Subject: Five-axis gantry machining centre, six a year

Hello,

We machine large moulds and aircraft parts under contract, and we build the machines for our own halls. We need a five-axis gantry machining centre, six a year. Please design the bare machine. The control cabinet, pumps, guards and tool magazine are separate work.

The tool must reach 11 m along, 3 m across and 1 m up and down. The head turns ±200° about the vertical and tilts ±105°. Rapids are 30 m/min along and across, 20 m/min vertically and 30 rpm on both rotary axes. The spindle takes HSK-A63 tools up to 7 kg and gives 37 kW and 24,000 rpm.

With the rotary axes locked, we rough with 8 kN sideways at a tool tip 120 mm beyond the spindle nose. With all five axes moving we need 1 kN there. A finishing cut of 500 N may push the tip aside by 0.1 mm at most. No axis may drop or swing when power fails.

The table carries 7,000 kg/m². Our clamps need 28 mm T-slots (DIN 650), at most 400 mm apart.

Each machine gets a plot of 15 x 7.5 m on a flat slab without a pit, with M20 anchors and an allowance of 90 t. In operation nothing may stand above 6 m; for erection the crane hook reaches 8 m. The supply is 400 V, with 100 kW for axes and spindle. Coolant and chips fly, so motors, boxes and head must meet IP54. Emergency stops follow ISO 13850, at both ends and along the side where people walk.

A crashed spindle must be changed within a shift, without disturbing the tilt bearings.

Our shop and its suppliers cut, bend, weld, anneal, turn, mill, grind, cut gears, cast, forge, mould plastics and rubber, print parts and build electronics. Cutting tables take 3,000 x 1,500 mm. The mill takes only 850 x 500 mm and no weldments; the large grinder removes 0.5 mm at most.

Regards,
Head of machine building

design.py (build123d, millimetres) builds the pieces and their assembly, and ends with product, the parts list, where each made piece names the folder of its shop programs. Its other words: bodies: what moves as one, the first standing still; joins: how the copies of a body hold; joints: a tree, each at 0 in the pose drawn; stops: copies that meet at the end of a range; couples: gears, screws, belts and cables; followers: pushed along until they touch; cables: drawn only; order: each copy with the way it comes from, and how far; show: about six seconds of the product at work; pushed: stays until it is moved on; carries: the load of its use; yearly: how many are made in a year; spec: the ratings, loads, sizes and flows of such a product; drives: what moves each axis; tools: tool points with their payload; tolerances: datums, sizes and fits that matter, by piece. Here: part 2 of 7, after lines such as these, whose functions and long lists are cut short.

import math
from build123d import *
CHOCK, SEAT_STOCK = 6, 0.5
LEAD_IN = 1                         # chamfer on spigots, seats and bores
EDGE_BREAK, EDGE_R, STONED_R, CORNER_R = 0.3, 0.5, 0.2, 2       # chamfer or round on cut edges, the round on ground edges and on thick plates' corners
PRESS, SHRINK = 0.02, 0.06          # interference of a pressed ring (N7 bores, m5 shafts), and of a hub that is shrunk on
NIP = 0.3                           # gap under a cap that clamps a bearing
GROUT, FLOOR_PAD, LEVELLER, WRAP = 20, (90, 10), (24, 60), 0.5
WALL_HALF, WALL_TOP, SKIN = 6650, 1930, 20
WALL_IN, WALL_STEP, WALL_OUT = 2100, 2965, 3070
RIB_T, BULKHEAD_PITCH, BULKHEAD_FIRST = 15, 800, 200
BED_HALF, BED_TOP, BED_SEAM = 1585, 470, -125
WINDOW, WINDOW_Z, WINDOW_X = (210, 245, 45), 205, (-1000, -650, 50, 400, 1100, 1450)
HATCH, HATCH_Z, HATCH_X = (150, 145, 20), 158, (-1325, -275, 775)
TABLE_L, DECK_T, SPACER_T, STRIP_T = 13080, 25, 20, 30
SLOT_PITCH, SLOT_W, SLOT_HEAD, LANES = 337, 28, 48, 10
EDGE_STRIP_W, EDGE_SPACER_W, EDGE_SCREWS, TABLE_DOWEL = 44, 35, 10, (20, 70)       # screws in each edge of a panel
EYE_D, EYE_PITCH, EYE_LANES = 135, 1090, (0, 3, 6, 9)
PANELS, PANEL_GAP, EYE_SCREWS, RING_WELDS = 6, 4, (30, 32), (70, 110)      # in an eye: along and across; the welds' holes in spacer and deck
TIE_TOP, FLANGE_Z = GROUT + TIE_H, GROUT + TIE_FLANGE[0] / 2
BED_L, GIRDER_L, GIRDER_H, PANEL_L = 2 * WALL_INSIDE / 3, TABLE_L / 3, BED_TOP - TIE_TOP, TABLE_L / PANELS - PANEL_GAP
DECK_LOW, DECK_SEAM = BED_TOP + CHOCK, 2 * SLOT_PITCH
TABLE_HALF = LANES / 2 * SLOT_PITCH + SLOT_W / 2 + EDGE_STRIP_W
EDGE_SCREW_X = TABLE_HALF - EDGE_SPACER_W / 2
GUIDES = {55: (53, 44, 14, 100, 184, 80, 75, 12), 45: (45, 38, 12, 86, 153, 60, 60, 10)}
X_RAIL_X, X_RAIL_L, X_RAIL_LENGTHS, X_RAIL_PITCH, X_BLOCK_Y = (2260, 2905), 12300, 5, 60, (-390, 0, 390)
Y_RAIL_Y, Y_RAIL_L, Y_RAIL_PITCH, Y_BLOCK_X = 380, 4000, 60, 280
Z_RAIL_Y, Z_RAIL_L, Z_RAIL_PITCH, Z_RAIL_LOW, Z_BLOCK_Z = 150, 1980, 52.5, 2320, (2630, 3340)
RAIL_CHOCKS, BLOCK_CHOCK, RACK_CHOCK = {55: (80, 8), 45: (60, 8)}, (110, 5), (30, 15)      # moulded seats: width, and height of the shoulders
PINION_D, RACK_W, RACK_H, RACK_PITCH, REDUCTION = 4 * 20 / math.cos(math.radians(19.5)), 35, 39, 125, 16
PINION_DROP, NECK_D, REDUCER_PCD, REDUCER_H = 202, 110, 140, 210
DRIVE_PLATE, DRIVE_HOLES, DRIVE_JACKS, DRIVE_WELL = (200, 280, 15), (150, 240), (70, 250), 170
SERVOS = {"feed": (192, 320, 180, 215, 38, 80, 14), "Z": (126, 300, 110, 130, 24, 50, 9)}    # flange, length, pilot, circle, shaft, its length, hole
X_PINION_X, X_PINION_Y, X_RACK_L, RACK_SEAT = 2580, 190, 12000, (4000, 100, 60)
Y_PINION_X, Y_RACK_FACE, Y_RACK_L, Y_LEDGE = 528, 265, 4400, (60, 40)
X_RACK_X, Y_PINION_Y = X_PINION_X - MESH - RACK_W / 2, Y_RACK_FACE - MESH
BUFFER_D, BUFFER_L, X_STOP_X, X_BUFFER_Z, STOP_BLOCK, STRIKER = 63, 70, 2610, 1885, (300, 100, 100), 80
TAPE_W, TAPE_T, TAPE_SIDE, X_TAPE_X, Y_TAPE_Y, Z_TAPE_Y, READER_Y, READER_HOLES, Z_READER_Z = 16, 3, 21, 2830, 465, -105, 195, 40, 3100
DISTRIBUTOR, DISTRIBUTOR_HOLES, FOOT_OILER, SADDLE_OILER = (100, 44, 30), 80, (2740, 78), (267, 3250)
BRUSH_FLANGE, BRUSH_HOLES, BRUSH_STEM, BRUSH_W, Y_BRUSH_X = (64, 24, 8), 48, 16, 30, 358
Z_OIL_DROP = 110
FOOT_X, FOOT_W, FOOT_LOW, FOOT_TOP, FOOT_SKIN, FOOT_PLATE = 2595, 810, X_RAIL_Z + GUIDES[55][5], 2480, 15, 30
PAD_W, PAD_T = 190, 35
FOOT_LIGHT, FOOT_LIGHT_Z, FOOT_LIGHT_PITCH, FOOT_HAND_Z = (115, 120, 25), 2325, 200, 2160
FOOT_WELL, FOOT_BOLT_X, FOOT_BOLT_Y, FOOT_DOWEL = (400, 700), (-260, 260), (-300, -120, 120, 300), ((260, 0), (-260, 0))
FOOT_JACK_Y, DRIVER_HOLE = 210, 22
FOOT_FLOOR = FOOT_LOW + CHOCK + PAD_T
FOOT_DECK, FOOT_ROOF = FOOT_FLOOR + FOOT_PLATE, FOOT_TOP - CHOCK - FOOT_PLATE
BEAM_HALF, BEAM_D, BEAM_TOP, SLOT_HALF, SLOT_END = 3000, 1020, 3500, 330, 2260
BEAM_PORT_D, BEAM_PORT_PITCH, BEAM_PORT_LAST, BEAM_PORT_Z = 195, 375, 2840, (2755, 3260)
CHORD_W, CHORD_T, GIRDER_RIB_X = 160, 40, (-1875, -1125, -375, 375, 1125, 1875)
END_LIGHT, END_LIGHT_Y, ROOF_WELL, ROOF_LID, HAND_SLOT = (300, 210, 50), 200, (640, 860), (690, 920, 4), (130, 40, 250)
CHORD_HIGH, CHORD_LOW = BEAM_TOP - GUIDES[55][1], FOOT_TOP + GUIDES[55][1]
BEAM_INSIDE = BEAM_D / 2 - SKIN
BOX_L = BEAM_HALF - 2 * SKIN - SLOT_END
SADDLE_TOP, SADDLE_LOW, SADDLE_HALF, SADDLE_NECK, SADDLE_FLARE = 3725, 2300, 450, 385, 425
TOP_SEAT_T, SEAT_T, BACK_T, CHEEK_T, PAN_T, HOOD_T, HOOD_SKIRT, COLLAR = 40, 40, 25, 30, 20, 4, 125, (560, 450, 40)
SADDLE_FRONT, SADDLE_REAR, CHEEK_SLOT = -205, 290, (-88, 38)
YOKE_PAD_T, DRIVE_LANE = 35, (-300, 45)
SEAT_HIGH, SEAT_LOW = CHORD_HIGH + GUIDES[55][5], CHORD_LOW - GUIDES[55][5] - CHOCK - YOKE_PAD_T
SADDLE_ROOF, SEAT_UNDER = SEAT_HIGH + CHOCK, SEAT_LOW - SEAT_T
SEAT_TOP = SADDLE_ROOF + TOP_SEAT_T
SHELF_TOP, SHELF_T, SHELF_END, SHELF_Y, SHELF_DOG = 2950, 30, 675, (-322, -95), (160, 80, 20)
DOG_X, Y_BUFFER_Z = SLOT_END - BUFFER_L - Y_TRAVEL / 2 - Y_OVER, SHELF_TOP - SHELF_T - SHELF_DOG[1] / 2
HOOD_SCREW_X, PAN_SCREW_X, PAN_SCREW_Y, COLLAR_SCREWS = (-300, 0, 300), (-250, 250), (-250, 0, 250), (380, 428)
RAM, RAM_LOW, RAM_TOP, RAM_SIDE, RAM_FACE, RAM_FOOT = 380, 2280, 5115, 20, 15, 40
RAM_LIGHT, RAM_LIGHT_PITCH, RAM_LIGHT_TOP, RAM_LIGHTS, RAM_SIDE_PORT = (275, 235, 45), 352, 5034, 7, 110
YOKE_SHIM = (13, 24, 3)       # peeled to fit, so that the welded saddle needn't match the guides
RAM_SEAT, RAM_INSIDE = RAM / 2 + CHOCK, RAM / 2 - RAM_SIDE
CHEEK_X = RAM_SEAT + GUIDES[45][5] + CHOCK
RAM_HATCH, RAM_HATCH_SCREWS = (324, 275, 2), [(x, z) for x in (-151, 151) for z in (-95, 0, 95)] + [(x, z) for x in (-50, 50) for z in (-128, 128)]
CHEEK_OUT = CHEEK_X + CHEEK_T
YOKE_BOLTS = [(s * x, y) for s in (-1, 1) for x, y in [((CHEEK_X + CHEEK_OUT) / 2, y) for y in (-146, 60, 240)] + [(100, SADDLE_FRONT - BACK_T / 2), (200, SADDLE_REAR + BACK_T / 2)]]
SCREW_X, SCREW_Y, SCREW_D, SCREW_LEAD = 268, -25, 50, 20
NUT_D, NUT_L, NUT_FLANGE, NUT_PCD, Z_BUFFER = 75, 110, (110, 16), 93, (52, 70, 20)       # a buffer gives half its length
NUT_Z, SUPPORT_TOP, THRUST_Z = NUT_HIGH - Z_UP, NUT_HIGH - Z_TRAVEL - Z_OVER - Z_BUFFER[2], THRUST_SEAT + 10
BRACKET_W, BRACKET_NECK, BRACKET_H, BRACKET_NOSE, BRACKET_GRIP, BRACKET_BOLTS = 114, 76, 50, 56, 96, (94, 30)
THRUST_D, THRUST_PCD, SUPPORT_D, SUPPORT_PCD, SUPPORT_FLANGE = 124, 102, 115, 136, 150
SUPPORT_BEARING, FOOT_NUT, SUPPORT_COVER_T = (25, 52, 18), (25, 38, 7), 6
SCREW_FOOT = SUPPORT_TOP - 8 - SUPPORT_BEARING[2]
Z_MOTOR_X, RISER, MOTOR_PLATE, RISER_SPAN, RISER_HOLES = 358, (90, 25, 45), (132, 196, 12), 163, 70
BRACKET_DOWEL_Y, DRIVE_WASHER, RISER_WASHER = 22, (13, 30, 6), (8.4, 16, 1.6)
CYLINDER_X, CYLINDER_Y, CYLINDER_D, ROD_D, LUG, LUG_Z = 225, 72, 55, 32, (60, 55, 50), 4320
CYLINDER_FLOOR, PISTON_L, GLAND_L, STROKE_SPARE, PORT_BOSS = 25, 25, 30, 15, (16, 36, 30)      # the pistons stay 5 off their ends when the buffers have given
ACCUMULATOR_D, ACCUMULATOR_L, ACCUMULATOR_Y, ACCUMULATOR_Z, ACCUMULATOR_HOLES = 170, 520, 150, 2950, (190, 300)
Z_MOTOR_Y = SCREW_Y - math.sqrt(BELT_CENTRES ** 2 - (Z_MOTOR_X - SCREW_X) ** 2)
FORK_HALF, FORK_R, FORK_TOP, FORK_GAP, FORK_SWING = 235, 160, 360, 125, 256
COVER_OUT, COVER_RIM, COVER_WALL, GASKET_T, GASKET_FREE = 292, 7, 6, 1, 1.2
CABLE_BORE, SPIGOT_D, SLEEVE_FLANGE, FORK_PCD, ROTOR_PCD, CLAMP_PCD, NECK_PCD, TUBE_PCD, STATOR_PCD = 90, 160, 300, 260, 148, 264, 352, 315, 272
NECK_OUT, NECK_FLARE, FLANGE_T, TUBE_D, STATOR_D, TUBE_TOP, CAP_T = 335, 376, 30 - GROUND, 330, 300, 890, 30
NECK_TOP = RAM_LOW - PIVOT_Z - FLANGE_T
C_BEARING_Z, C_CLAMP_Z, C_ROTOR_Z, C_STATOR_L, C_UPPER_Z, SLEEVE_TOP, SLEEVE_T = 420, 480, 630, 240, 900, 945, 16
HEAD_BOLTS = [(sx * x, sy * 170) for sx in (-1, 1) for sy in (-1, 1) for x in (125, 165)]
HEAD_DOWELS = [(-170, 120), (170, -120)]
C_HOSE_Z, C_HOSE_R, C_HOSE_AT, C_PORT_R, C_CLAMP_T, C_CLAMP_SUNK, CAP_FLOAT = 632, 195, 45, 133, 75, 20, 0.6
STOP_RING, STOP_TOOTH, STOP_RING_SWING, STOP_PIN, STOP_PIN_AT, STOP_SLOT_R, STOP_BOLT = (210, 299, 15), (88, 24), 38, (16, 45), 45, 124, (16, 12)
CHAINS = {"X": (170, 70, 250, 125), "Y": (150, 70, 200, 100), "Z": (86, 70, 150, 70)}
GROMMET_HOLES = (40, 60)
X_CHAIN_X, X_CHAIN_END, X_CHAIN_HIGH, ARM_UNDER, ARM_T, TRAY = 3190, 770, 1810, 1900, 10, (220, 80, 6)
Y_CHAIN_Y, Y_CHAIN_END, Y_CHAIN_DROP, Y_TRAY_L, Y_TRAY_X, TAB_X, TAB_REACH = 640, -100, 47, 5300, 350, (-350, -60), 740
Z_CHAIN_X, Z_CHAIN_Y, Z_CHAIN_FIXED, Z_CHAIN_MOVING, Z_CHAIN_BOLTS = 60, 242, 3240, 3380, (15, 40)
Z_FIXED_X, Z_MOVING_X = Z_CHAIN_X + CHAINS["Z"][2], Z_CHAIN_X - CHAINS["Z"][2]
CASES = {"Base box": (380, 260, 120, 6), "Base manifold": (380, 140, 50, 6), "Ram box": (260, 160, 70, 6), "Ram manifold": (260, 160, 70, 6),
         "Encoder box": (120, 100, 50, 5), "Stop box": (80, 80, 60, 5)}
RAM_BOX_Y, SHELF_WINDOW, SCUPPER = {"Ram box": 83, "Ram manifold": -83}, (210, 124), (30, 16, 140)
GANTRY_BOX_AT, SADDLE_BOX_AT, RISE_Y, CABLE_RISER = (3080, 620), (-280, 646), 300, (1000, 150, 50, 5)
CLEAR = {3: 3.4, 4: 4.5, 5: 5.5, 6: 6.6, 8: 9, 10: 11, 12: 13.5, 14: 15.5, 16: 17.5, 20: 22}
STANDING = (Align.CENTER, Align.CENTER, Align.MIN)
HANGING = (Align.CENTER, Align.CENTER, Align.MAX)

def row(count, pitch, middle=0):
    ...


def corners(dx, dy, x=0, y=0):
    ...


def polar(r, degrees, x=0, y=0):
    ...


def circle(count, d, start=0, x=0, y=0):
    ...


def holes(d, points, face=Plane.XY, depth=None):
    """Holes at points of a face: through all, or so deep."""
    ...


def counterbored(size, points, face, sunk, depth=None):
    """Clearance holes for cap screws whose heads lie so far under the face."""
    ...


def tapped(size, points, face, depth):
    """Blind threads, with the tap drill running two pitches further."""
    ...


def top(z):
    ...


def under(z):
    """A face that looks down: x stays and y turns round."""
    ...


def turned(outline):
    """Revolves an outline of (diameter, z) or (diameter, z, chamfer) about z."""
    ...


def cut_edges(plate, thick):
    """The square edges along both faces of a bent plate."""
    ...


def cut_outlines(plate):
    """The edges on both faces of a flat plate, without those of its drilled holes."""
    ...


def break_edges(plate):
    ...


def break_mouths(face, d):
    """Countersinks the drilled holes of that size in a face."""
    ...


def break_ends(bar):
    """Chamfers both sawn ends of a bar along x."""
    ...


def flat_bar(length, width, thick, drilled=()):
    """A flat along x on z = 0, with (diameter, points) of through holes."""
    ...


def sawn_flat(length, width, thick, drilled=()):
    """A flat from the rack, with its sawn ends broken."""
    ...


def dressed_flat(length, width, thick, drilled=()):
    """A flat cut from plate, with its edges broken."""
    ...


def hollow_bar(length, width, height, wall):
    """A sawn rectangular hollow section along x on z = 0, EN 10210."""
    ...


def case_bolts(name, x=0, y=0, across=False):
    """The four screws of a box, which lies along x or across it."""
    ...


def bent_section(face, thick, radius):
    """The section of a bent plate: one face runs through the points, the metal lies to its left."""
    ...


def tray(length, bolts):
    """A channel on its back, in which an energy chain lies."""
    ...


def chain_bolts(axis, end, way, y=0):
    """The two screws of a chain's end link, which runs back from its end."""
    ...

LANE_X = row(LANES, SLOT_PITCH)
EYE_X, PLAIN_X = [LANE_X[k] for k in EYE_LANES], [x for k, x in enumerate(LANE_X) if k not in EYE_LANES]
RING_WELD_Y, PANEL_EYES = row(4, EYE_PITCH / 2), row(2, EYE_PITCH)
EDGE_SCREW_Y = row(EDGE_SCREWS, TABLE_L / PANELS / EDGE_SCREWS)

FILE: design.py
def bed_face(wall, edge):
    """One half of the bed's end, from the seam to a wall."""
    with BuildPart() as plate:
        with BuildSketch():
            outline = [(BED_SEAM, GROUT), (wall, GROUT), (wall, TIE_TOP), (edge, TIE_TOP), (edge, BED_TOP), (BED_SEAM, BED_TOP)]
            Polygon(*(outline if wall > 0 else outline[::-1]), align=None)
            for size, z, places in ((WINDOW, WINDOW_Z, WINDOW_X), (HATCH, HATCH_Z, HATCH_X)):
                with Locations(*[(x, z) for x in places if (x > BED_SEAM) == (wall > 0)]):
                    RectangleRounded(*size, mode=Mode.SUBTRACT)
        extrude(amount=SKIN)
        break_edges(plate)
    return plate.part


def make_right_bed_face():
    return bed_face(WALL_IN - CHOCK, BED_HALF)


def make_left_bed_face():
    return bed_face(CHOCK - WALL_IN, -BED_HALF)


def make_bed_cap():
    return sawn_flat(2 * BED_HALF, WALL_HALF - TABLE_L / 2, DECK_T)


def deck(start, end):
    """Ring welds in the holes of spacers and deck hold each wide strip, 230 kN apiece, and no bead lies in a T-slot."""
    middle = (start + end) / 2
    welds = [(y, middle - x) for x in LANE_X if start < x < end for y in RING_WELD_Y]
    screws = [(y, middle - x + math.copysign(EYE_SCREWS[1], x)) for x in EYE_X if start < x < end for eye in PANEL_EYES for y in row(2, 2 * EYE_SCREWS[0], eye)]
    screws += [(y, middle - EDGE_SCREW_X) for y in EDGE_SCREW_Y if end > EDGE_SCREW_X]
    dowels = [(math.copysign(PANEL_EYES[1], x), middle - x + math.copysign(EYE_SCREWS[1], x)) for x in EYE_X if start < x < end]
    return dressed_flat(PANEL_L, end - start, DECK_T, [(RING_WELDS[1], welds), (CLEAR[16], screws), (TABLE_DOWEL[0], dowels)])


def make_deck_plate():
    return deck(DECK_SEAM, TABLE_HALF)


def make_middle_deck_plate():
    return deck(-DECK_SEAM, DECK_SEAM)


def make_slot_spacer():
    return dressed_flat(PANEL_L, SLOT_PITCH - SLOT_HEAD, SPACER_T, [(RING_WELDS[0], [(y, 0) for y in RING_WELD_Y])])


def make_eye_spacer():
    """Under each round hole of the table lie the screw that holds the panel down, and an M16 thread for the jack screw that levels it until the epoxy has set.
    Between them, under every other hole, stands a dowel."""
    along, across = EYE_SCREWS
    with BuildPart() as spacer:
        add(make_slot_spacer())
        holes(CLEAR[16], [(y + along, across) for y in PANEL_EYES])
        holes(16, [(y - along, across) for y in PANEL_EYES])
        holes(TABLE_DOWEL[0], [(PANEL_EYES[1], across)])
    return spacer.part


def make_edge_spacer():
    return sawn_flat(PANEL_L, EDGE_SPACER_W, SPACER_T, [(CLEAR[16], [(y, 0) for y in EDGE_SCREW_Y])])


def ground_strip(width, drilled=()):
    with BuildPart() as strip:
        add(flat_bar(PANEL_L, width, STRIP_T - SEAT_STOCK, drilled))
        upright = strip.edges().filter_by(Axis.Z).group_by(Axis.X)
        fillet(cut_outlines(strip) + upright[0] + upright[-1], STONED_R)
    return strip.part


def make_table_strip():
    return ground_strip(SLOT_PITCH - SLOT_W)


def make_eye_strip():
    return ground_strip(SLOT_PITCH - SLOT_W, [(EYE_D, [(y, 0) for y in PANEL_EYES])])


def make_edge_strip():
    """Screws from below, tightened to 90 kN each, hold it down: an M24 stud's pull of 60 kN levers 69 kN onto one of them. Its seams lie on the outer face."""
    with BuildPart() as strip:
        add(ground_strip(EDGE_STRIP_W, [(16, [(y, (EDGE_SPACER_W - EDGE_STRIP_W) / 2) for y in EDGE_SCREW_Y])]))
        break_mouths(strip.faces().sort_by(Axis.Z)[-1], 16)
    return strip.part


# ---------------------------------------------------------------- feet
# x counts outward from the foot's middle.

PAD_X = (PAD_W - FOOT_W) / 2, (FOOT_W - PAD_W) / 2
FOOT_CABLE = (150, READER_Y + 190)
FOOT_BOLTS = [(x, y) for x in FOOT_BOLT_X for y in FOOT_BOLT_Y]
FOOT_WALL_H = FOOT_ROOF - FOOT_DECK


def block_bolts(size, places):
    return [p for x, y in places for p in corners(GUIDES[size][6], GUIDES[size][6], x, y)]


def x_block_bolts(side, x):
    return block_bolts(55, [(X_RAIL_X[side] - x, y) for y in X_BLOCK_Y])


def pad(side):
    return sawn_flat(BEAM_D, PAD_W, PAD_T, [(CLEAR[12], [(y, -x) for x, y in x_block_bolts(side, FOOT_X + PAD_X[side])])])


def make_inner_pad():
    return pad(0)


def make_outer_pad():
    with BuildPart() as bar:
        add(pad(1))
        holes(CLEAR[8], [(y, FOOT_X + PAD_X[1] - X_TAPE_X) for y in row(2, READER_HOLES, READER_Y)])
    return bar.part


FLOOR_SCREWS = x_block_bolts(0, FOOT_X) + x_block_bolts(1, FOOT_X)
X_READER_SCREWS = [(X_TAPE_X - FOOT_X, y) for y in row(2, READER_HOLES, READER_Y)]


def make_foot_floor():
    drives = [(X_PINION_X - FOOT_X, s * X_PINION_Y) for s in (-1, 1)]
    with BuildPart() as floor:
        Box(FOOT_W, BEAM_D, FOOT_PLATE, align=STANDING)
        holes(DRIVE_WELL, drives)
        holes(GROMMET_HOLES[0], [FOOT_CABLE])
        holes(12, [p for x, y in drives for p in corners(*DRIVE_HOLES, x, y)])
        holes(CLEAR[12], FLOOR_SCREWS)
        holes(DRIVER_HOLE, X_READER_SCREWS)      # their heads bear on the pad
        holes(6, [(FOOT_OILER[0] - FOOT_X, y) for y in row(2, DISTRIBUTOR_HOLES, FOOT_OILER[1])] + [(X_PINION_X - FOOT_X, y) for y in row(2, BRUSH_HOLES)])
        break_edges(floor)
    return floor.part


def foot_wall(length, rows):
    with BuildPart() as plate:
        with BuildSketch():
            Rectangle(length, FOOT_WALL_H, align=(Align.CENTER, Align.MIN))
            with Locations(*[(x, z - FOOT_DECK) for z, count in rows for x in row(count, FOOT_LIGHT_PITCH)]):
                RectangleRounded(*FOOT_LIGHT, mode=Mode.SUBTRACT)
        extrude(amount=FOOT_SKIN)
        break_edges(plate)
    return plate.part


def make_foot_face():
    return foot_wall(FOOT_W, [(FOOT_LIGHT_Z, 4)])


def make_foot_side():
    return foot_wall(BEAM_D - 2 * FOOT_SKIN, [(FOOT_LIGHT_Z, 5), (FOOT_HAND_Z, 5)])


def foot_joint(depth, thick, drilled):
    """The plates and the chock on which beam and foot meet; the X motors stand up through them."""
    with BuildPart() as plate:
        with BuildSketch():
            RectangleRounded(FOOT_W, depth, CORNER_R)
            RectangleRounded(*FOOT_WELL, 60, mode=Mode.SUBTRACT)
        extrude(amount=thick)
        for d, points in drilled + [(16, FOOT_DOWEL)]:
            holes(d, points)
        break_edges(plate)
    return plate.part


def make_foot_top():
    """The screws of blocks and read head, and their driver, pass straight through it."""
    with BuildPart() as plate:
        add(foot_joint(BEAM_D, FOOT_PLATE, [(20, FOOT_BOLTS), (DRIVER_HOLE, FLOOR_SCREWS + X_READER_SCREWS)]))
        for side in (0, -1):
            break_mouths(plate.faces().sort_by(Axis.Z)[side], DRIVER_HOLE)
    return plate.part


def make_striker():
    return sawn_flat(FOOT_FLOOR - X_BUFFER_Z + BUFFER_D / 2, STRIKER, STRIKER)


ARM_FROM, ARM_TO, ARM_TOP, ARM_WINDOW = 160, X_CHAIN_END + 60, 2230, (170, 104)
ARM_WINDOW_AT = X_CHAIN_X - BEAM_HALF, RISE_Y + 18


def make_chain_arm():
    """An angle on the right foot: x outward from the foot's side, y along the wall, z up from its underside."""
    reach = X_CHAIN_X + TRAY[0] / 2 - BEAM_HALF
    with BuildPart() as arm:
        extrude(Plane.XZ.offset(-ARM_FROM) * bent_section([(0, ARM_TOP - ARM_UNDER), (0, 0), (reach, 0)], ARM_T, 12), ARM_TO - ARM_FROM, dir=(0, 1, 0))
        with BuildSketch():
            with Locations(ARM_WINDOW_AT):
                RectangleRounded(*ARM_WINDOW, 10)
        extrude(amount=ARM_T, mode=Mode.SUBTRACT)
        chamfer(cut_edges(arm, ARM_T), EDGE_BREAK)
        holes(5, case_bolts("Encoder box", GANTRY_BOX_AT[0] - BEAM_HALF, GANTRY_BOX_AT[1], across=True))
        holes(CLEAR[6], [(x, y) for y, x in chain_bolts("X", X_CHAIN_END, 1, X_CHAIN_X - BEAM_HALF)])
    return arm.part


def make_cable_riser():
    """The lines are strapped to it on their way from the X chain up to the Y chain."""
    return hollow_bar(*CABLE_RISER)


def make_drive_plate():
    """Jack screws in its four M10 threads set the pinion level with the rack and square to it, to 0.02 across the teeth, until its chock has set.
    On that chock it then slides on its slots to set the mesh."""
    with BuildPart() as plate:
        with BuildSketch():
            RectangleRounded(*DRIVE_PLATE[:2], 10)
            Circle(NECK_D / 2 + 0.5, mode=Mode.SUBTRACT)
            with Locations(*corners(*DRIVE_HOLES)):
                SlotOverall(20, CLEAR[12], mode=Mode.SUBTRACT)
        extrude(amount=DRIVE_PLATE[2])
        holes(CLEAR[10], circle(8, REDUCER_PCD, 22.5))
        holes(10, corners(*DRIVE_JACKS))
    return plate.part


# ---------------------------------------------------------------- crossbeam

BEAM_PORT_X = [BEAM_PORT_PITCH * (k + 0.5) for k in range(7)] + [BEAM_PORT_LAST]
WEB_LOW, WEB_H = CHORD_LOW + CHOCK + CHORD_T, CHORD_HIGH - CHORD_LOW - 2 * (CHOCK + CHORD_T)
CHORD_RAIL = Y_RAIL_Y - SLOT_HALF - CHORD_W / 2
ROOF_SCREWS = corners(ROOF_LID[0] - 30, ROOF_LID[1] - 30)


def make_beam_web():
    """Half of the front or the back. It stands proud of the chords, and screens the rails."""
    with BuildPart() as web:
        with BuildSketch():
            Rectangle(BEAM_HALF, BEAM_TOP - FOOT_TOP, align=Align.MIN)
            with Locations(*[(x, z - FOOT_TOP) for x in BEAM_PORT_X for z in BEAM_PORT_Z]):
                Circle(BEAM_PORT_D / 2, mode=Mode.SUBTRACT)
        extrude(amount=SKIN)
        break_edges(web)
    return web.part


def make_slot_web():
    """Its two hand holes lie behind ports of the beam; through them the Z chain is unscrewed."""
    return dressed_flat(SLOT_END, WEB_H, RIB_T, [(150, [(BEAM_PORT_X[3] - SLOT_END / 2, z - WEB_LOW - WEB_H / 2) for z in BEAM_PORT_Z])])


def make_chord():
    return sawn_flat(2 * SLOT_END, CHORD_W, CHORD_T, [(14, [(x, CHORD_RAIL) for x in row(Y_RAIL_L // Y_RAIL_PITCH, Y_RAIL_PITCH)])])


def make_girder_rib():
    with BuildPart() as rib:
        with BuildSketch():
            Rectangle(CHORD_W - RIB_T, WEB_H)
            with Locations((0, -200), (0, 200)):
                SlotOverall(260, 70, rotation=90, mode=Mode.SUBTRACT)
        extrude(amount=RIB_T)
        break_edges(rib)
    return rib.part


def make_slot_end():
    with BuildPart() as plate:
        Box(2 * BEAM_INSIDE, CHORD_HIGH - FOOT_TOP - FOOT_PLATE, SKIN, align=(Align.CENTER, Align.MIN, Align.MIN))
        holes(12, [(s * Y_PINION_Y, Y_BUFFER_Z - FOOT_TOP - FOOT_PLATE) for s in (-1, 1)])
        break_edges(plate)
    return plate.part


def make_beam_end():
    with BuildPart() as plate:
        with BuildSketch():
            Rectangle(2 * BEAM_INSIDE, BEAM_TOP - FOOT_TOP - FOOT_PLATE, align=(Align.CENTER, Align.MIN))
            with Locations(*[(s * END_LIGHT_Y, z - FOOT_TOP - FOOT_PLATE) for s in (-1, 1) for z in BEAM_PORT_Z]):
                RectangleRounded(*END_LIGHT, mode=Mode.SUBTRACT)
        extrude(amount=SKIN)
        break_edges(plate)
    return plate.part


def make_beam_sole():
    """Jack screws in its four M20 threads hold the beam level and square until the epoxy under it has set."""
    return foot_joint(2 * BEAM_INSIDE, FOOT_PLATE, [(CLEAR[20], FOOT_BOLTS), (20, [(x, s * FOOT_JACK_Y) for x in FOOT_BOLT_X for s in (-1, 1)])])


def make_beam_roof():
    with BuildPart() as roof:
        with BuildSketch():
            Rectangle(BOX_L, 2 * BEAM_INSIDE)
            RectangleRounded(*ROOF_WELL, 60, mode=Mode.SUBTRACT)
        extrude(amount=SKIN)
        holes(8, ROOF_SCREWS)
        break_edges(roof)
    return roof.part


def make_roof_lid():
    with BuildPart() as lid:
        with BuildSketch():
            RectangleRounded(*ROOF_LID[:2], 15)
            with Locations(*[(0, s * HAND_SLOT[2]) for s in (-1, 1)]):
                SlotOverall(*HAND_SLOT[:2], mode=Mode.SUBTRACT)
        extrude(amount=ROOF_LID[2])
        holes(CLEAR[8], ROOF_SCREWS)
        break_edges(lid)
    return lid.part


Y_RACK_BOLTS = row(Y_RACK_L // RACK_PITCH, RACK_PITCH)
Y_RACK_Z = SHELF_TOP + CHOCK - PINION_DROP


def make_rack_ledge():
    width, thick = Y_LEDGE
    with BuildPart() as ledge:
        Box(Y_RACK_L, width, thick, align=STANDING)
        break_ends(ledge)
        tapped(8, [(x, SLOT_HALF - width / 2 - Y_RACK_FACE - RACK_W / 2) for x in Y_RACK_BOLTS], top(thick), 26)
    return ledge.part


def make_y_chain_tray():
    return tray(Y_TRAY_L, chain_bolts("Y", Y_CHAIN_END - Y_TRAY_X, -1, Y_CHAIN_Y - BEAM_D / 2 - TRAY[0] / 2))


# ---------------------------------------------------------------- saddle
# x and y count from the ram's axis.

SADDLE_H = SADDLE_ROOF - SEAT_LOW
Y_BLOCKS = corners(2 * Y_BLOCK_X, 2 * Y_RAIL_Y)
RAM_WAY = RAM + 20
BAY_HOLE, HOSE_HOLE, Z_READER_HOLE, GABLE_WAY = (335, 200), (CYLINDER_Y + PORT_BOSS[1], SEAT_LOW + 55), Z_READER_Z + 100, (-50, 330)
FRONT_CHEEK_Y, REAR_CHEEK_Y = (SADDLE_FRONT + CHEEK_SLOT[0]) / 2, (CHEEK_SLOT[1] + SADDLE_REAR) / 2


def mirrored(points):
    return [(s * x, y) for s in (-1, 1) for x, y in points]


def thrust_bolts():
    return circle(6, THRUST_PCD, 30, SCREW_X, SCREW_Y)


def support_bolts():
    return circle(4, SUPPORT_PCD, 45, SCREW_X, SCREW_Y)


def riser_bolts():
    return corners(RISER_HOLES, RISER_SPAN, SADDLE_NECK - RISER[0] / 2, Z_MOTOR_Y)


def saddle_plate(width, thick, bolts_x):
    """An upright plate of the saddle, y up from the yoke; its lower edge stands on the shims and is tapped."""
    with BuildPart() as plate:
        with Locations((0, YOKE_SHIM[2])):
            Box(width, SADDLE_H - YOKE_SHIM[2], thick, align=(Align.CENTER, Align.MIN, Align.MIN))
        tapped(12, [(x, thick / 2) for x in bolts_x], Plane.XZ.offset(-YOKE_SHIM[2]), 32)
    return plate.part


def make_saddle_front():
    with BuildPart() as plate:
        add(saddle_plate(2 * CHEEK_OUT, BACK_T, [x for x, y in YOKE_BOLTS if y < SADDLE_FRONT]))
        holes(240, [(0, z) for z in row(3, 330, SADDLE_H / 2)])
        break_edges(plate)
    return plate.part


def make_saddle_back():
    with BuildPart() as plate:
        add(saddle_plate(2 * CHEEK_OUT, BACK_T, [x for x, y in YOKE_BOLTS if y > SADDLE_REAR]))
        holes(160, [(0, z) for z in row(2, 560, SADDLE_H / 2)])
        holes(CLEAR[6], [(-Z_FIXED_X, Z_CHAIN_FIXED - SEAT_LOW - z) for z in Z_CHAIN_BOLTS])
        break_edges(plate)
    return plate.part


def cheek(start, end, rail_y):
    """The ram goes in with a chock's room on each side and is set plumb; epoxy is then injected behind each Z block, through the hole between its screws."""
    middle = (start + end) / 2
    blocks = [(rail_y - middle, z - SEAT_LOW) for z in Z_BLOCK_Z]
    with BuildPart() as plate:
        add(saddle_plate(end - start, CHEEK_T, [y - middle for x, y in YOKE_BOLTS if x > CHEEK_X and start < y < end]))
        holes(CLEAR[10], block_bolts(45, blocks) + blocks + [(x, y - Z_OIL_DROP) for x, y in blocks])
    return plate.part


def make_front_cheek():
    with BuildPart() as plate:
        add(cheek(SADDLE_FRONT, CHEEK_SLOT[0], -Z_RAIL_Y))
        holes(CLEAR[8], [(Z_TAPE_Y - FRONT_CHEEK_Y, z - SEAT_LOW) for z in row(2, READER_HOLES, Z_READER_Z)])
        holes(CLEAR[12], [(Z_TAPE_Y - FRONT_CHEEK_Y, Z_READER_HOLE - SEAT_LOW)])
        break_edges(plate)
    return plate.part


def make_rear_cheek():
    with BuildPart() as plate:
        add(cheek(CHEEK_SLOT[1], SADDLE_REAR, Z_RAIL_Y))
        holes(10, corners(*ACCUMULATOR_HOLES, ACCUMULATOR_Y - REAR_CHEEK_Y, ACCUMULATOR_Z - SEAT_LOW))
        holes(6, [(SADDLE_OILER[0] - REAR_CHEEK_Y, z - SEAT_LOW) for z in row(2, DISTRIBUTOR_HOLES, SADDLE_OILER[1])])
        holes(GROMMET_HOLES[1], [(HOSE_HOLE[0] - REAR_CHEEK_Y, HOSE_HOLE[1] - SEAT_LOW)])
        break_edges(plate)
    return plate.part


def ram_way(notches):
    """The opening for the ram and its scale, with more notches (x out to, y from, y to) on both sides."""
    with BuildSketch() as way:
        Rectangle(RAM_WAY, RAM_WAY)
        for x, low, high in [SCALE_NOTCH] + notches:
            with Locations((0, (low + high) / 2)):
                Rectangle(2 * x, high - low)
        fillet(way.vertices(), 3)
    return way.sketch


RAIL_WAY = RAIL_CHOCKS[45][0] / 2 + 5
RAIL_NOTCHES = [(RAM_SEAT + GUIDES[45][1] + 8, s * Z_RAIL_Y - RAIL_WAY, s * Z_RAIL_Y + RAIL_WAY) for s in (-1, 1)]
SCALE_NOTCH = (RAM_SEAT + 12, -Z_RAIL_Y, Z_TAPE_Y + TAPE_SIDE + 4)
CHAIN_NOTCH = (Z_FIXED_X + CHAINS["Z"][1] / 2 + 5, Z_RAIL_Y, SADDLE_REAR - 2)
LUG_NOTCH = (RAM / 2 + LUG[0] + 5, CYLINDER_Y - 32, Z_RAIL_Y + RAIL_WAY)


def make_top_seat():
    """The Z drives stand in a ground lane, which is set level when the chocks of the Y blocks are cast. Its tab carries the Y chain's end and an encoder box."""
    with BuildPart() as plate:
        with BuildSketch() as outline:
            Rectangle(2 * SADDLE_NECK, 2 * SADDLE_HALF)
            with Locations((TAB_X[0], 0)):
                Rectangle(TAB_X[1] - TAB_X[0], TAB_REACH, align=Align.MIN)
            fillet([v for v in outline.vertices() if v.Y == SADDLE_HALF and abs(v.X) < SADDLE_NECK], 10)
            with Locations(*mirrored([(Z_MOTOR_X + 35, Z_MOTOR_Y)])):
                RectangleRounded(200, SERVOS["Z"][0] + 8, 10, mode=Mode.SUBTRACT)
            fillet([v for v in outline.vertices() if abs(v.X) > SADDLE_NECK - 1 or v.Y > TAB_REACH - 1], CORNER_R)
            add(ram_way([(CHEEK_X + 2, -RAM_WAY / 2, -102), (CHEEK_X + 2, CYLINDER_Y - 32, RAM_WAY / 2), CHAIN_NOTCH]), mode=Mode.SUBTRACT)
        extrude(amount=TOP_SEAT_T)
        holes(NUT_D + 5, mirrored([(SCREW_X, SCREW_Y)]))
        holes(GROMMET_HOLES[1], mirrored([BAY_HOLE]))
        break_edges(plate)
        with Locations((0, sum(DRIVE_LANE) / 2, TOP_SEAT_T)):
            Box(2 * SADDLE_NECK, DRIVE_LANE[1] - DRIVE_LANE[0], SEAT_STOCK, align=HANGING, mode=Mode.SUBTRACT)
        lane = plate.faces().filter_by(Plane.XY).group_by(Axis.Z)[-2]
        fillet([edge for face in lane for edge in face.edges() if DRIVE_LANE[0] + 1 < edge.center().Y < DRIVE_LANE[1] - 1], STONED_R)
        holes(CLEAR[12], block_bolts(55, Y_BLOCKS))
        holes(8, mirrored(thrust_bolts() + riser_bolts()))
        holes(CLEAR[8], [(x, Y_TAPE_Y) for x in row(2, READER_HOLES, Y_CHAIN_END)])
        holes(CLEAR[6], chain_bolts("Y", Y_CHAIN_END, -1, Y_CHAIN_Y))
        tapped(5, case_bolts("Encoder box", *SADDLE_BOX_AT), top(TOP_SEAT_T), 12)
    return plate.part


def make_bottom_seat():
    """Its pads ride on the lower Y blocks; it is screwed on when the saddle stands in the beam."""
    with BuildPart() as plate:
        with BuildSketch():
            Rectangle(2 * SADDLE_NECK, 2 * SADDLE_HALF)
            add(ram_way([RAIL_NOTCHES[0], (CYLINDER_X + 34, CYLINDER_Y - 32, Z_RAIL_Y + RAIL_WAY), CHAIN_NOTCH]), mode=Mode.SUBTRACT)
        extrude(amount=SEAT_T)
        holes(SUPPORT_D + 1, mirrored([(SCREW_X, SCREW_Y)]))
        holes(CLEAR[12], block_bolts(55, Y_BLOCKS) + YOKE_BOLTS)
        holes(6, mirrored(support_bolts()))
        break_edges(plate)
    return plate.part


def make_yoke_pad():
    return sawn_flat(2 * SADDLE_NECK, BLOCK_CHOCK[0], YOKE_PAD_T, [(CLEAR[12], block_bolts(55, [(s * Y_BLOCK_X, 0) for s in (-1, 1)]))])


def gable(height, flare_to, size, bolts_x, corner):
    """Flares from the seat plate, y = 0, to the far edge, which is tapped."""
    with BuildPart() as plate:
        with BuildSketch() as outline:
            half = [(SADDLE_NECK, 0), (SADDLE_FLARE, flare_to), (SADDLE_FLARE, height)]
            Polygon(*half, *[(-x, y) for x, y in half[::-1]], align=None)
            fillet(outline.vertices().group_by(Axis.Y)[-1], corner)
        extrude(amount=RIB_T)
        tapped(size, [(x, RIB_T / 2) for x in bolts_x], Plane((0, height, 0), (-1, 0, 0), (0, 1, 0)), 2 * size + 4)
        break_edges(plate)
    return plate.part


GABLE_H, YOKE_H = SADDLE_TOP - HOOD_T - SEAT_TOP, SEAT_UNDER - SADDLE_LOW - PAN_T


def make_front_gable():
    return gable(GABLE_H, 80, 6, HOOD_SCREW_X, 6)


def make_rear_gable():
    with BuildPart() as plate:
        add(make_front_gable())
        with BuildSketch():
            with Locations((sum(GABLE_WAY) / 2, GABLE_H / 2 - 8)):
                RectangleRounded(GABLE_WAY[1] - GABLE_WAY[0], GABLE_H - 46, 12)     # cable way
        extrude(amount=RIB_T, mode=Mode.SUBTRACT)
        chamfer(plate.edges(Select.LAST).filter_by(Plane.XY), EDGE_BREAK)
    return plate.part


def make_yoke_gable():
    return gable(YOKE_H, YOKE_H - 14, 8, PAN_SCREW_X, 3)


def make_yoke_skirt():
    with BuildPart() as skirt:
        Box(2 * (SADDLE_HALF - RIB_T), YOKE_H, RIB_T, align=(Align.CENTER, Align.MIN, Align.MIN))
        tapped(8, [(x, RIB_T / 2) for x in PAN_SCREW_Y], Plane.XZ, 20)
        break_edges(skirt)
    return skirt.part


PAN_SCREWS = [(x, s * (SADDLE_HALF - RIB_T / 2)) for x in PAN_SCREW_X for s in (-1, 1)] + mirrored([(SADDLE_NECK - RIB_T / 2, y) for y in PAN_SCREW_Y])


def make_saddle_pan():
    """Closes the yoke, and carries the two balance cylinders."""
    with BuildPart() as pan:
        with BuildSketch():
            RectangleRounded(2 * SADDLE_FLARE, 2 * SADDLE_HALF, 3)
            add(ram_way(RAIL_NOTCHES), mode=Mode.SUBTRACT)
        extrude(amount=PAN_T)
        holes(CLEAR[8], PAN_SCREWS)
        holes(CLEAR[10], mirrored([(CYLINDER_X, CYLINDER_Y)]))
        break_edges(pan)
    return pan.part


HOOD_SCREWS = [(x, s * (SADDLE_HALF - RIB_T / 2)) for x in HOOD_SCREW_X for s in (-1, 1)]


def make_saddle_hood():
    """Covers the Z belts; z = 0 is its underside."""
    with BuildPart() as hood:
        face = [(-SADDLE_FLARE, HOOD_T - HOOD_SKIRT), (-SADDLE_FLARE, 0), (SADDLE_FLARE, 0), (SADDLE_FLARE, HOOD_T - HOOD_SKIRT)]
        extrude(Plane.XZ * bent_section([(x + math.copysign(0.5, x), z) for x, z in face], HOOD_T, 5), SADDLE_HALF + 5, both=True)
        extrude(ram_way([RAIL_NOTCHES[0], LUG_NOTCH]), HOOD_T, mode=Mode.SUBTRACT)
        chamfer(cut_edges(hood, HOOD_T), EDGE_BREAK)
        holes(CLEAR[6], HOOD_SCREWS + corners(*COLLAR_SCREWS))
    return hood.part


def make_ram_collar():
    with BuildPart() as collar:
        with BuildSketch():
            RectangleRounded(*COLLAR[:2], 30)
            add(ram_way([RAIL_NOTCHES[0], LUG_NOTCH]), mode=Mode.SUBTRACT)
        extrude(amount=COLLAR[2])
        tapped(6, corners(*COLLAR_SCREWS), under(0), 14)
        break_edges(collar)
    return collar.part


def make_drive_shelf():
    with BuildPart() as shelf:
        with Locations((CHEEK_OUT - Y_PINION_X, SHELF_Y[0] + Y_PINION_Y)):
            Box(SHELF_END - CHEEK_OUT, SHELF_Y[1] - SHELF_Y[0], SHELF_T, align=Align.MIN)
        holes(DRIVE_WELL, [(0, 0)])
        holes(12, corners(*DRIVE_HOLES[::-1]))
        holes(6, [(x, 0) for x in row(2, BRUSH_HOLES, Y_BRUSH_X - Y_PINION_X)])
        break_edges(shelf)
    return shelf.part


def make_shelf_gusset():
    with BuildPart() as gusset:
        with BuildSketch():
            Polygon((0, 0), (0, -230), (30, -230), (SHELF_END - CHEEK_OUT, -30), (SHELF_END - CHEEK_OUT, 0), align=None)
        extrude(amount=RIB_T)
        break_edges(gusset)
    return gusset.part


def make_shelf_dog():
    """Hangs under the shelf and meets the Y buffer."""
    return sawn_flat(*SHELF_DOG)


def make_motor_riser():
    return sawn_flat(*RISER, [(CLEAR[8], [(x, 0) for x in row(2, RISER_HOLES)])])


def make_z_motor_plate():
    """Slides on its slots to tension the belt."""
    _, _, pilot, pcd, *_ = SERVOS["Z"]
    with BuildPart() as plate:
        with BuildSketch():
            RectangleRounded(*MOTOR_PLATE[:2], 6)
            Circle(pilot / 2 + 0.5, mode=Mode.SUBTRACT)
            with Locations(*[(x - Z_MOTOR_X, y - Z_MOTOR_Y) for x, y in riser_bolts()]):
                SlotOverall(14, CLEAR[8], rotation=90, mode=Mode.SUBTRACT)
        extrude(amount=MOTOR_PLATE[2])
        holes(8, circle(4, pcd, 45))
    return plate.part


def make_thrust_housing():
    """Seats the screw's pair of 60 degree thrust bearings, 35 x 72 x 34. It is tightened with the nut run up to it, and so finds the nut's axis."""
    with BuildPart() as housing:
        turned([(60, 0, 0.5), (THRUST_D, 0, LEAD_IN), (THRUST_D, 44 - NIP, LEAD_IN), (72, 44 - NIP, LEAD_IN), (72, 10), (60, 10, 0.5)])
        holes(CLEAR[8], circle(6, THRUST_PCD, 30))
    return housing.part


def make_thrust_cap():
    with BuildPart() as cap:
        turned([(60, 0, 0.5), (THRUST_D, 0, LEAD_IN), (THRUST_D, 10, LEAD_IN), (60, 10, 0.5)])
        holes(CLEAR[8], circle(6, THRUST_PCD, 30))
    return cap.part


def make_support_housing():
    """The screw's lower end floats in a toroidal roller bearing, whose rings shift by up to 5 against each other without thrust; the screw grows by 0.2 when it is warm.
    The oil that runs down the screw feeds it. z = 0 lies against the bottom seat's underside."""
    high, boss = SUPPORT_TOP - SEAT_UNDER, Z_BUFFER[1] + 2       # the buffer's boss keeps the heads of the nut's screws clear
    with BuildPart() as housing:
        turned([(SUPPORT_BEARING[1], -12, LEAD_IN), (SUPPORT_FLANGE, -12, LEAD_IN), (SUPPORT_FLANGE, 0, 0.5), (SUPPORT_D, 0), (SUPPORT_D, high - 8, LEAD_IN), (boss, high - 8),
                (boss, high, 0.5), (44, high, 0.5), (44, high - 8, 0.5), (SUPPORT_BEARING[1], high - 8)])
        holes(CLEAR[6], circle(4, SUPPORT_PCD, 45))
    return housing.part


def make_support_cover():
    """Keeps the bearing's outer ring in its housing. z = 0 lies against the housing."""
    high = SCREW_FOOT - 0.1 - SEAT_UNDER + 12
    with BuildPart() as cover:
        turned([(44, -SUPPORT_COVER_T, 0.5), (SUPPORT_FLANGE, -SUPPORT_COVER_T, LEAD_IN), (SUPPORT_FLANGE, 0, 0.5), (51.8, 0), (51.8, high, 0.5), (44, high, 0.5)])
        holes(CLEAR[6], circle(4, SUPPORT_PCD, 45))
    return cover.part


def make_nut_bracket():
    """Rests on the ball nut's flange, and two dowels pass the thrust to the ram; x = 0 is the screw's axis."""
    back = RAM_SEAT - SCREW_X
    with BuildPart() as bracket:
        with BuildSketch() as outline:
            with Locations((back, 0)):
                Rectangle(BRACKET_GRIP, BRACKET_W, align=(Align.MIN, Align.CENTER))
                Rectangle(BRACKET_NOSE - back, BRACKET_NECK, align=(Align.MIN, Align.CENTER))
            fillet(outline.vertices().group_by(Axis.X)[-1], 14)
        extrude(amount=BRACKET_H)
        holes(NUT_D + 0.5, [(0, 0)])
        tapped(10, nut_bolts(), under(0), 20)
        holes(CLEAR[10], corners(*BRACKET_BOLTS, 0, BRACKET_H / 2), Plane.YZ)
        holes(16, [(y, BRACKET_H / 2) for y in row(2, 2 * BRACKET_DOWEL_Y)], Plane((back, 0, 0), (0, -1, 0), (-1, 0, 0)), 20)
    return bracket.part


def nut_bolts():
    return [polar(NUT_PCD / 2, a) for a in (-30, 0, 30, 150, 180, 210)]

# ---------------------------------------------------------------- ram

RAM_WALL_LOW = RAM_LOW + RAM_FOOT - SEAT_STOCK
RAM_WALL_H = RAM_TOP - RIB_T - RAM_WALL_LOW
RAM_LIGHT_Z = [RAM_LIGHT_TOP - RAM_LIGHT[1] / 2 - k * RAM_LIGHT_PITCH for k in range(RAM_LIGHTS)]
RAM_RIB_Z = [z + RAM_LIGHT[1] / 2 + 8 for z in RAM_LIGHT_Z]
RAM_DEPTH = RAM - 2 * RAM_FACE
RAM_RIB_T = 10
SHELF_Z = RAM_RIB_Z[-1] + RAM_RIB_T
Z_RAIL_BOLTS = row(int(Z_RAIL_L // Z_RAIL_PITCH), Z_RAIL_PITCH)
Z_RAIL_Z, NUT_PORT_Z = Z_RAIL_LOW + Z_RAIL_L / 2, NUT_Z + NUT_FLANGE[1] / 2


def make_ram_side():
    """x runs along the walls, and y up from the lower edge."""
    bracket = NUT_Z + NUT_FLANGE[1] + BRACKET_H / 2 - RAM_WALL_LOW
    with BuildPart() as side:
        Box(RAM, RAM_WALL_H, RAM_SIDE, align=(Align.CENTER, Align.MIN, Align.MIN))
        holes(RAM_SIDE_PORT, [(0, z - RAM_WALL_LOW) for z in RAM_LIGHT_Z[:3]])
        holes(12, [(s * Z_RAIL_Y, Z_RAIL_Z + z - RAM_WALL_LOW) for s in (-1, 1) for z in Z_RAIL_BOLTS])
        holes(10, corners(*BRACKET_BOLTS, SCREW_Y, bracket))
        holes(16, [(y, bracket) for y in row(2, 2 * BRACKET_DOWEL_Y, SCREW_Y)])
        holes(CLEAR[10], [(SCREW_Y, NUT_PORT_Z - RAM_WALL_LOW)])        # for the nut's oil line
        break_edges(side)
    return side.part


def ram_face(lights):
    with BuildPart() as face:
        with BuildSketch():
            Rectangle(2 * RAM_INSIDE, RAM_WALL_H, align=(Align.CENTER, Align.MIN))
            with Locations(*[(0, z - RAM_WALL_LOW) for z in lights]):
                RectangleRounded(*RAM_LIGHT, mode=Mode.SUBTRACT)
        extrude(amount=RAM_FACE)
    return face.part


def make_ram_front():
    with BuildPart() as face:
        add(ram_face(RAM_LIGHT_Z))
        holes(5, [(x, RAM_LIGHT_Z[-1] + z - RAM_WALL_LOW) for x, z in RAM_HATCH_SCREWS])
        break_edges(face)
    return face.part


def make_ram_hatch():
    """Shuts the lowest window, behind which lie the head's plugs, the C encoder and a sensor board."""
    with BuildPart() as hatch:
        with BuildSketch():
            RectangleRounded(*RAM_HATCH[:2], 20)
        extrude(amount=RAM_HATCH[2])
        holes(CLEAR[5], RAM_HATCH_SCREWS)
        break_edges(hatch)
    return hatch.part


def flat_gasket(outside, window, bolts):
    """Its screws squeeze it by a sixth."""
    with BuildPart() as gasket:
        with BuildSketch():
            RectangleRounded(*outside)
            RectangleRounded(*window, mode=Mode.SUBTRACT)
        extrude(amount=GASKET_FREE)
        holes(7, bolts)
    return gasket.part


def make_hatch_gasket():
    return flat_gasket((*RAM_HATCH[:2], 20), RAM_LIGHT, RAM_HATCH_SCREWS)


def make_shelf_gasket():
    return flat_gasket((*CASES["Ram box"][:2], 8), (*SHELF_WINDOW, 15), case_bolts("Ram box"))


def make_ram_back():
    """Whatever falls on the box shelf leaves by two scuppers, whose sills lie just under the shelf's top."""
    width, height, side = SCUPPER
    with BuildPart() as face:
        add(ram_face(RAM_LIGHT_Z[:-1]))
        with BuildSketch():
            with Locations(*[(x, SHELF_Z - 2 + height / 2 - RAM_WALL_LOW) for x in row(2, 2 * side)]):
                SlotOverall(width, height)
        extrude(amount=RAM_FACE, mode=Mode.SUBTRACT)
        holes(CLEAR[5], [(-Z_MOVING_X, Z_CHAIN_MOVING - RAM_WALL_LOW - z) for z in Z_CHAIN_BOLTS])
        break_edges(face)
    return face.part


def make_ram_rib():
    with BuildPart() as rib:
        with BuildSketch():
            Rectangle(2 * RAM_INSIDE, RAM_DEPTH)
            RectangleRounded(250, 260, 60, mode=Mode.SUBTRACT)
        extrude(amount=RAM_RIB_T)
        break_edges(rib)
    return rib.part


def make_box_shelf():
    """The lowest rib roofs the head, and is welded tight all round. The ram's box and its manifold close its two windows on gaskets."""
    with BuildPart() as rib:
        with BuildSketch():
            Rectangle(2 * RAM_INSIDE, RAM_DEPTH)
            with Locations(*[(0, y) for y in RAM_BOX_Y.values()]):
                RectangleRounded(*SHELF_WINDOW, 15, mode=Mode.SUBTRACT)
        extrude(amount=RAM_RIB_T)
        holes(6, [p for name, y in RAM_BOX_Y.items() for p in case_bolts(name, 0, y)])
        break_edges(rib)
    return rib.part


def make_ram_cap():
    with BuildPart() as cap:
        Box(RAM, RAM, RIB_T, align=STANDING)
        holes(200, [(0, 0)])
        break_edges(cap)
    return cap.part


def make_ram_foot():
    """The Z rails are set square to its ground face. The notch lets the C clamp's hose and cable pass, which lie outside the motor tube when the head goes in."""
    with BuildPart() as foot:
        with BuildSketch():
            Rectangle(RAM, RAM)
            Circle(TUBE_D / 2 + 3, mode=Mode.SUBTRACT)
            with Locations(polar(C_HOSE_R / 2, C_HOSE_AT)):
                SlotCenterToCenter(C_HOSE_R, 26, rotation=C_HOSE_AT, mode=Mode.SUBTRACT)
        extrude(amount=RAM_FOOT - SEAT_STOCK)
        tapped(12, HEAD_BOLTS, under(0), 24)
        holes(10, [(x, -y) for x, y in HEAD_DOWELS], under(0), 20)
        break_edges(foot)
    return foot.part


def make_rod_lug():
    with BuildPart() as lug:
        Box(*LUG, align=STANDING)
        break_ends(lug)
        holes(20, [(CYLINDER_X - RAM / 2 - LUG[0] / 2, 0)])
    return lug.part


# ---------------------------------------------------------------- C axis
# Turned about z, at their heights above the pivot.

C_BEARING, C_SEAL, C_UPPER, C_NUT, C_JOURNAL, C_PILOT = (180, 240, 25), (200, 230, 15), (110, 140, 16), (210, 26), 170, 120
C_LEDGE = C_BEARING_Z + C_BEARING[2]
FLANGE_TOP = NECK_TOP + FLANGE_T
C_READER = [(92, s * 20) for s in (-1, 1)]
CAP_PORT = (46, [(0, -STATOR_PCD / 2 + 10)])     # for the stator's leads
CAP_DOWELS, CLAMP_BOLTS, STATOR_BORE = circle(2, TUBE_PCD, 75), circle(12, CLAMP_PCD), 242
C_CLAMP_TOP = C_CLAMP_Z + C_CLAMP_T
STOP_BOLTS = circle(2, 2 * STOP_SLOT_R, STOP_PIN_AT + 90)
STOP_PIN_SEAT = Plane((*polar(STOP_RING[0] / 2 - 2 - STOP_PIN[1], STOP_PIN_AT), C_CLAMP_TOP + 1 + STOP_PIN[0] / 2), z_dir=polar(1, STOP_PIN_AT))


def make_c_sleeve():
    """Carries the fork on its flange and spigot; the lock nut's thread is M180 x 3."""
    seat = C_BEARING[0]
    with BuildPart() as sleeve:
        turned([(CABLE_BORE, FORK_TOP - 6, 2), (SPIGOT_D - 0.04, FORK_TOP - 6, LEAD_IN), (SPIGOT_D - 0.04, FORK_TOP), (SLEEVE_FLANGE, FORK_TOP, LEAD_IN),
                (SLEEVE_FLANGE, FORK_TOP + SLEEVE_T, LEAD_IN), (C_SEAL[0], FORK_TOP + SLEEVE_T), (C_SEAL[0], C_BEARING_Z, 2), (seat, C_BEARING_Z), (seat, C_LEDGE + 30, 2),
                (C_JOURNAL, C_LEDGE + 30), (C_JOURNAL, C_ROTOR_Z, LEAD_IN), (C_PILOT, C_ROTOR_Z), (C_PILOT, C_UPPER_Z, LEAD_IN), (C_UPPER[0] + PRESS, C_UPPER_Z),
                (C_UPPER[0] + PRESS, SLEEVE_TOP, LEAD_IN), (CABLE_BORE, SLEEVE_TOP, 2)])
        holes(CLEAR[12], circle(8, FORK_PCD, 22.5))
        tapped(8, circle(12, ROTOR_PCD), top(C_ROTOR_Z), 18)
        holes(STOP_PIN[0], [(0, 0)], STOP_PIN_SEAT.offset(STOP_PIN[1]), STOP_PIN[1])
    return sleeve.part


def make_c_neck():
    """Holds seal, main bearing and clamp. Its skirt hangs over the sleeve's flange as a labyrinth."""
    low, skirt = FORK_TOP + 3, SLEEVE_FLANGE + 4
    with BuildPart() as neck:
        turned([(skirt, low, LEAD_IN), (NECK_OUT, low, 2), (NECK_OUT, 490), (NECK_FLARE, 532), (NECK_FLARE, NECK_TOP, LEAD_IN), (STATOR_D - 0.06, NECK_TOP),
                (STATOR_D - 0.06, NECK_TOP + 4, LEAD_IN), (290, NECK_TOP + 4, LEAD_IN), (290, C_LEDGE - NIP), (C_BEARING[1], C_LEDGE - NIP, LEAD_IN), (C_BEARING[1], C_BEARING_Z),
                (220, C_BEARING_Z, 0.5), (220, low + 30 + C_SEAL[2], 0.5), (C_SEAL[1], low + 30 + C_SEAL[2]), (C_SEAL[1], low + 30, LEAD_IN), (skirt, low + 30)])
        tapped(10, CLAMP_BOLTS, top(C_LEDGE - NIP), 23)
        tapped(8, circle(12, NECK_PCD, 15), top(NECK_TOP), 15)
    return neck.part


def make_c_retainer():
    with BuildPart() as ring:
        turned([(220, C_LEDGE, LEAD_IN), (288, C_LEDGE, LEAD_IN), (288, C_CLAMP_Z, LEAD_IN), (220, C_CLAMP_Z, LEAD_IN)])
        holes(CLEAR[10], CLAMP_BOLTS)
    return ring.part


def make_c_stop_ring():
    """Lies on the clamp and turns in the head flange's bore; it ends C at 205 degrees each way. The clamp's hose and cable pass its notch."""
    bore, outside, thick = STOP_RING
    swing = STOP_RING_SWING - math.degrees(0.3 / STOP_SLOT_R)
    with BuildPart() as ring:
        with BuildSketch():
            Circle(outside / 2)
            Circle(bore / 2, mode=Mode.SUBTRACT)
            with PolarLocations(STOP_TOOTH[0], 1, STOP_PIN_AT + 180):
                Rectangle(bore / 2 - STOP_TOOTH[0] + 5, STOP_TOOTH[1], align=(Align.MIN, Align.CENTER))
            for middle, r, width in [(STOP_PIN_AT + s * 90, STOP_SLOT_R, STOP_BOLT[0] + 0.6) for s in (-1, 1)] + [(C_HOSE_AT, C_PORT_R + 6, 26)]:
                SlotArc(Edge.make_three_point_arc(*[polar(r, middle + k * swing) for k in (-1, 0, 1)]), width, mode=Mode.SUBTRACT)
        extrude(amount=thick)
    return ring.part


def make_head_flange():
    """Joins neck and motor tube, and is screwed and dowelled under the ram."""
    with BuildPart() as flange:
        with BuildSketch(top(NECK_TOP)):
            RectangleRounded(RAM, RAM, 8)
        extrude(amount=FLANGE_T)
        break_edges(flange)
        holes(STATOR_D, [(0, 0)])
        holes(TUBE_D + 0.06, [(0, 0)], top(FLANGE_TOP), 4)
        counterbored(8, circle(12, NECK_PCD, 15), top(FLANGE_TOP), 9)
        counterbored(6, circle(12, TUBE_PCD), under(NECK_TOP), 7)
        holes(CLEAR[12], HEAD_BOLTS)
        holes(10, HEAD_DOWELS)
    return flange.part


def make_c_tube():
    """The C stator's housing; the clamp's oil hose and switch cable pass its wall."""
    low = FLANGE_TOP - 4
    with BuildPart() as tube:
        turned([(STATOR_D, low, LEAD_IN), (TUBE_D, low, LEAD_IN), (TUBE_D, TUBE_TOP, LEAD_IN), (STATOR_D, TUBE_TOP, LEAD_IN)])
        tapped(6, circle(12, TUBE_PCD), under(low), 14)
        tapped(6, circle(12, TUBE_PCD), top(TUBE_TOP), 14)
        holes(8, CAP_DOWELS, top(TUBE_TOP), 16)
        holes(16, [(0, 0)], Plane((*polar(TUBE_D / 2 + 1, C_HOSE_AT), C_HOSE_Z), z_dir=polar(1, C_HOSE_AT)), 25)
    return tube.part
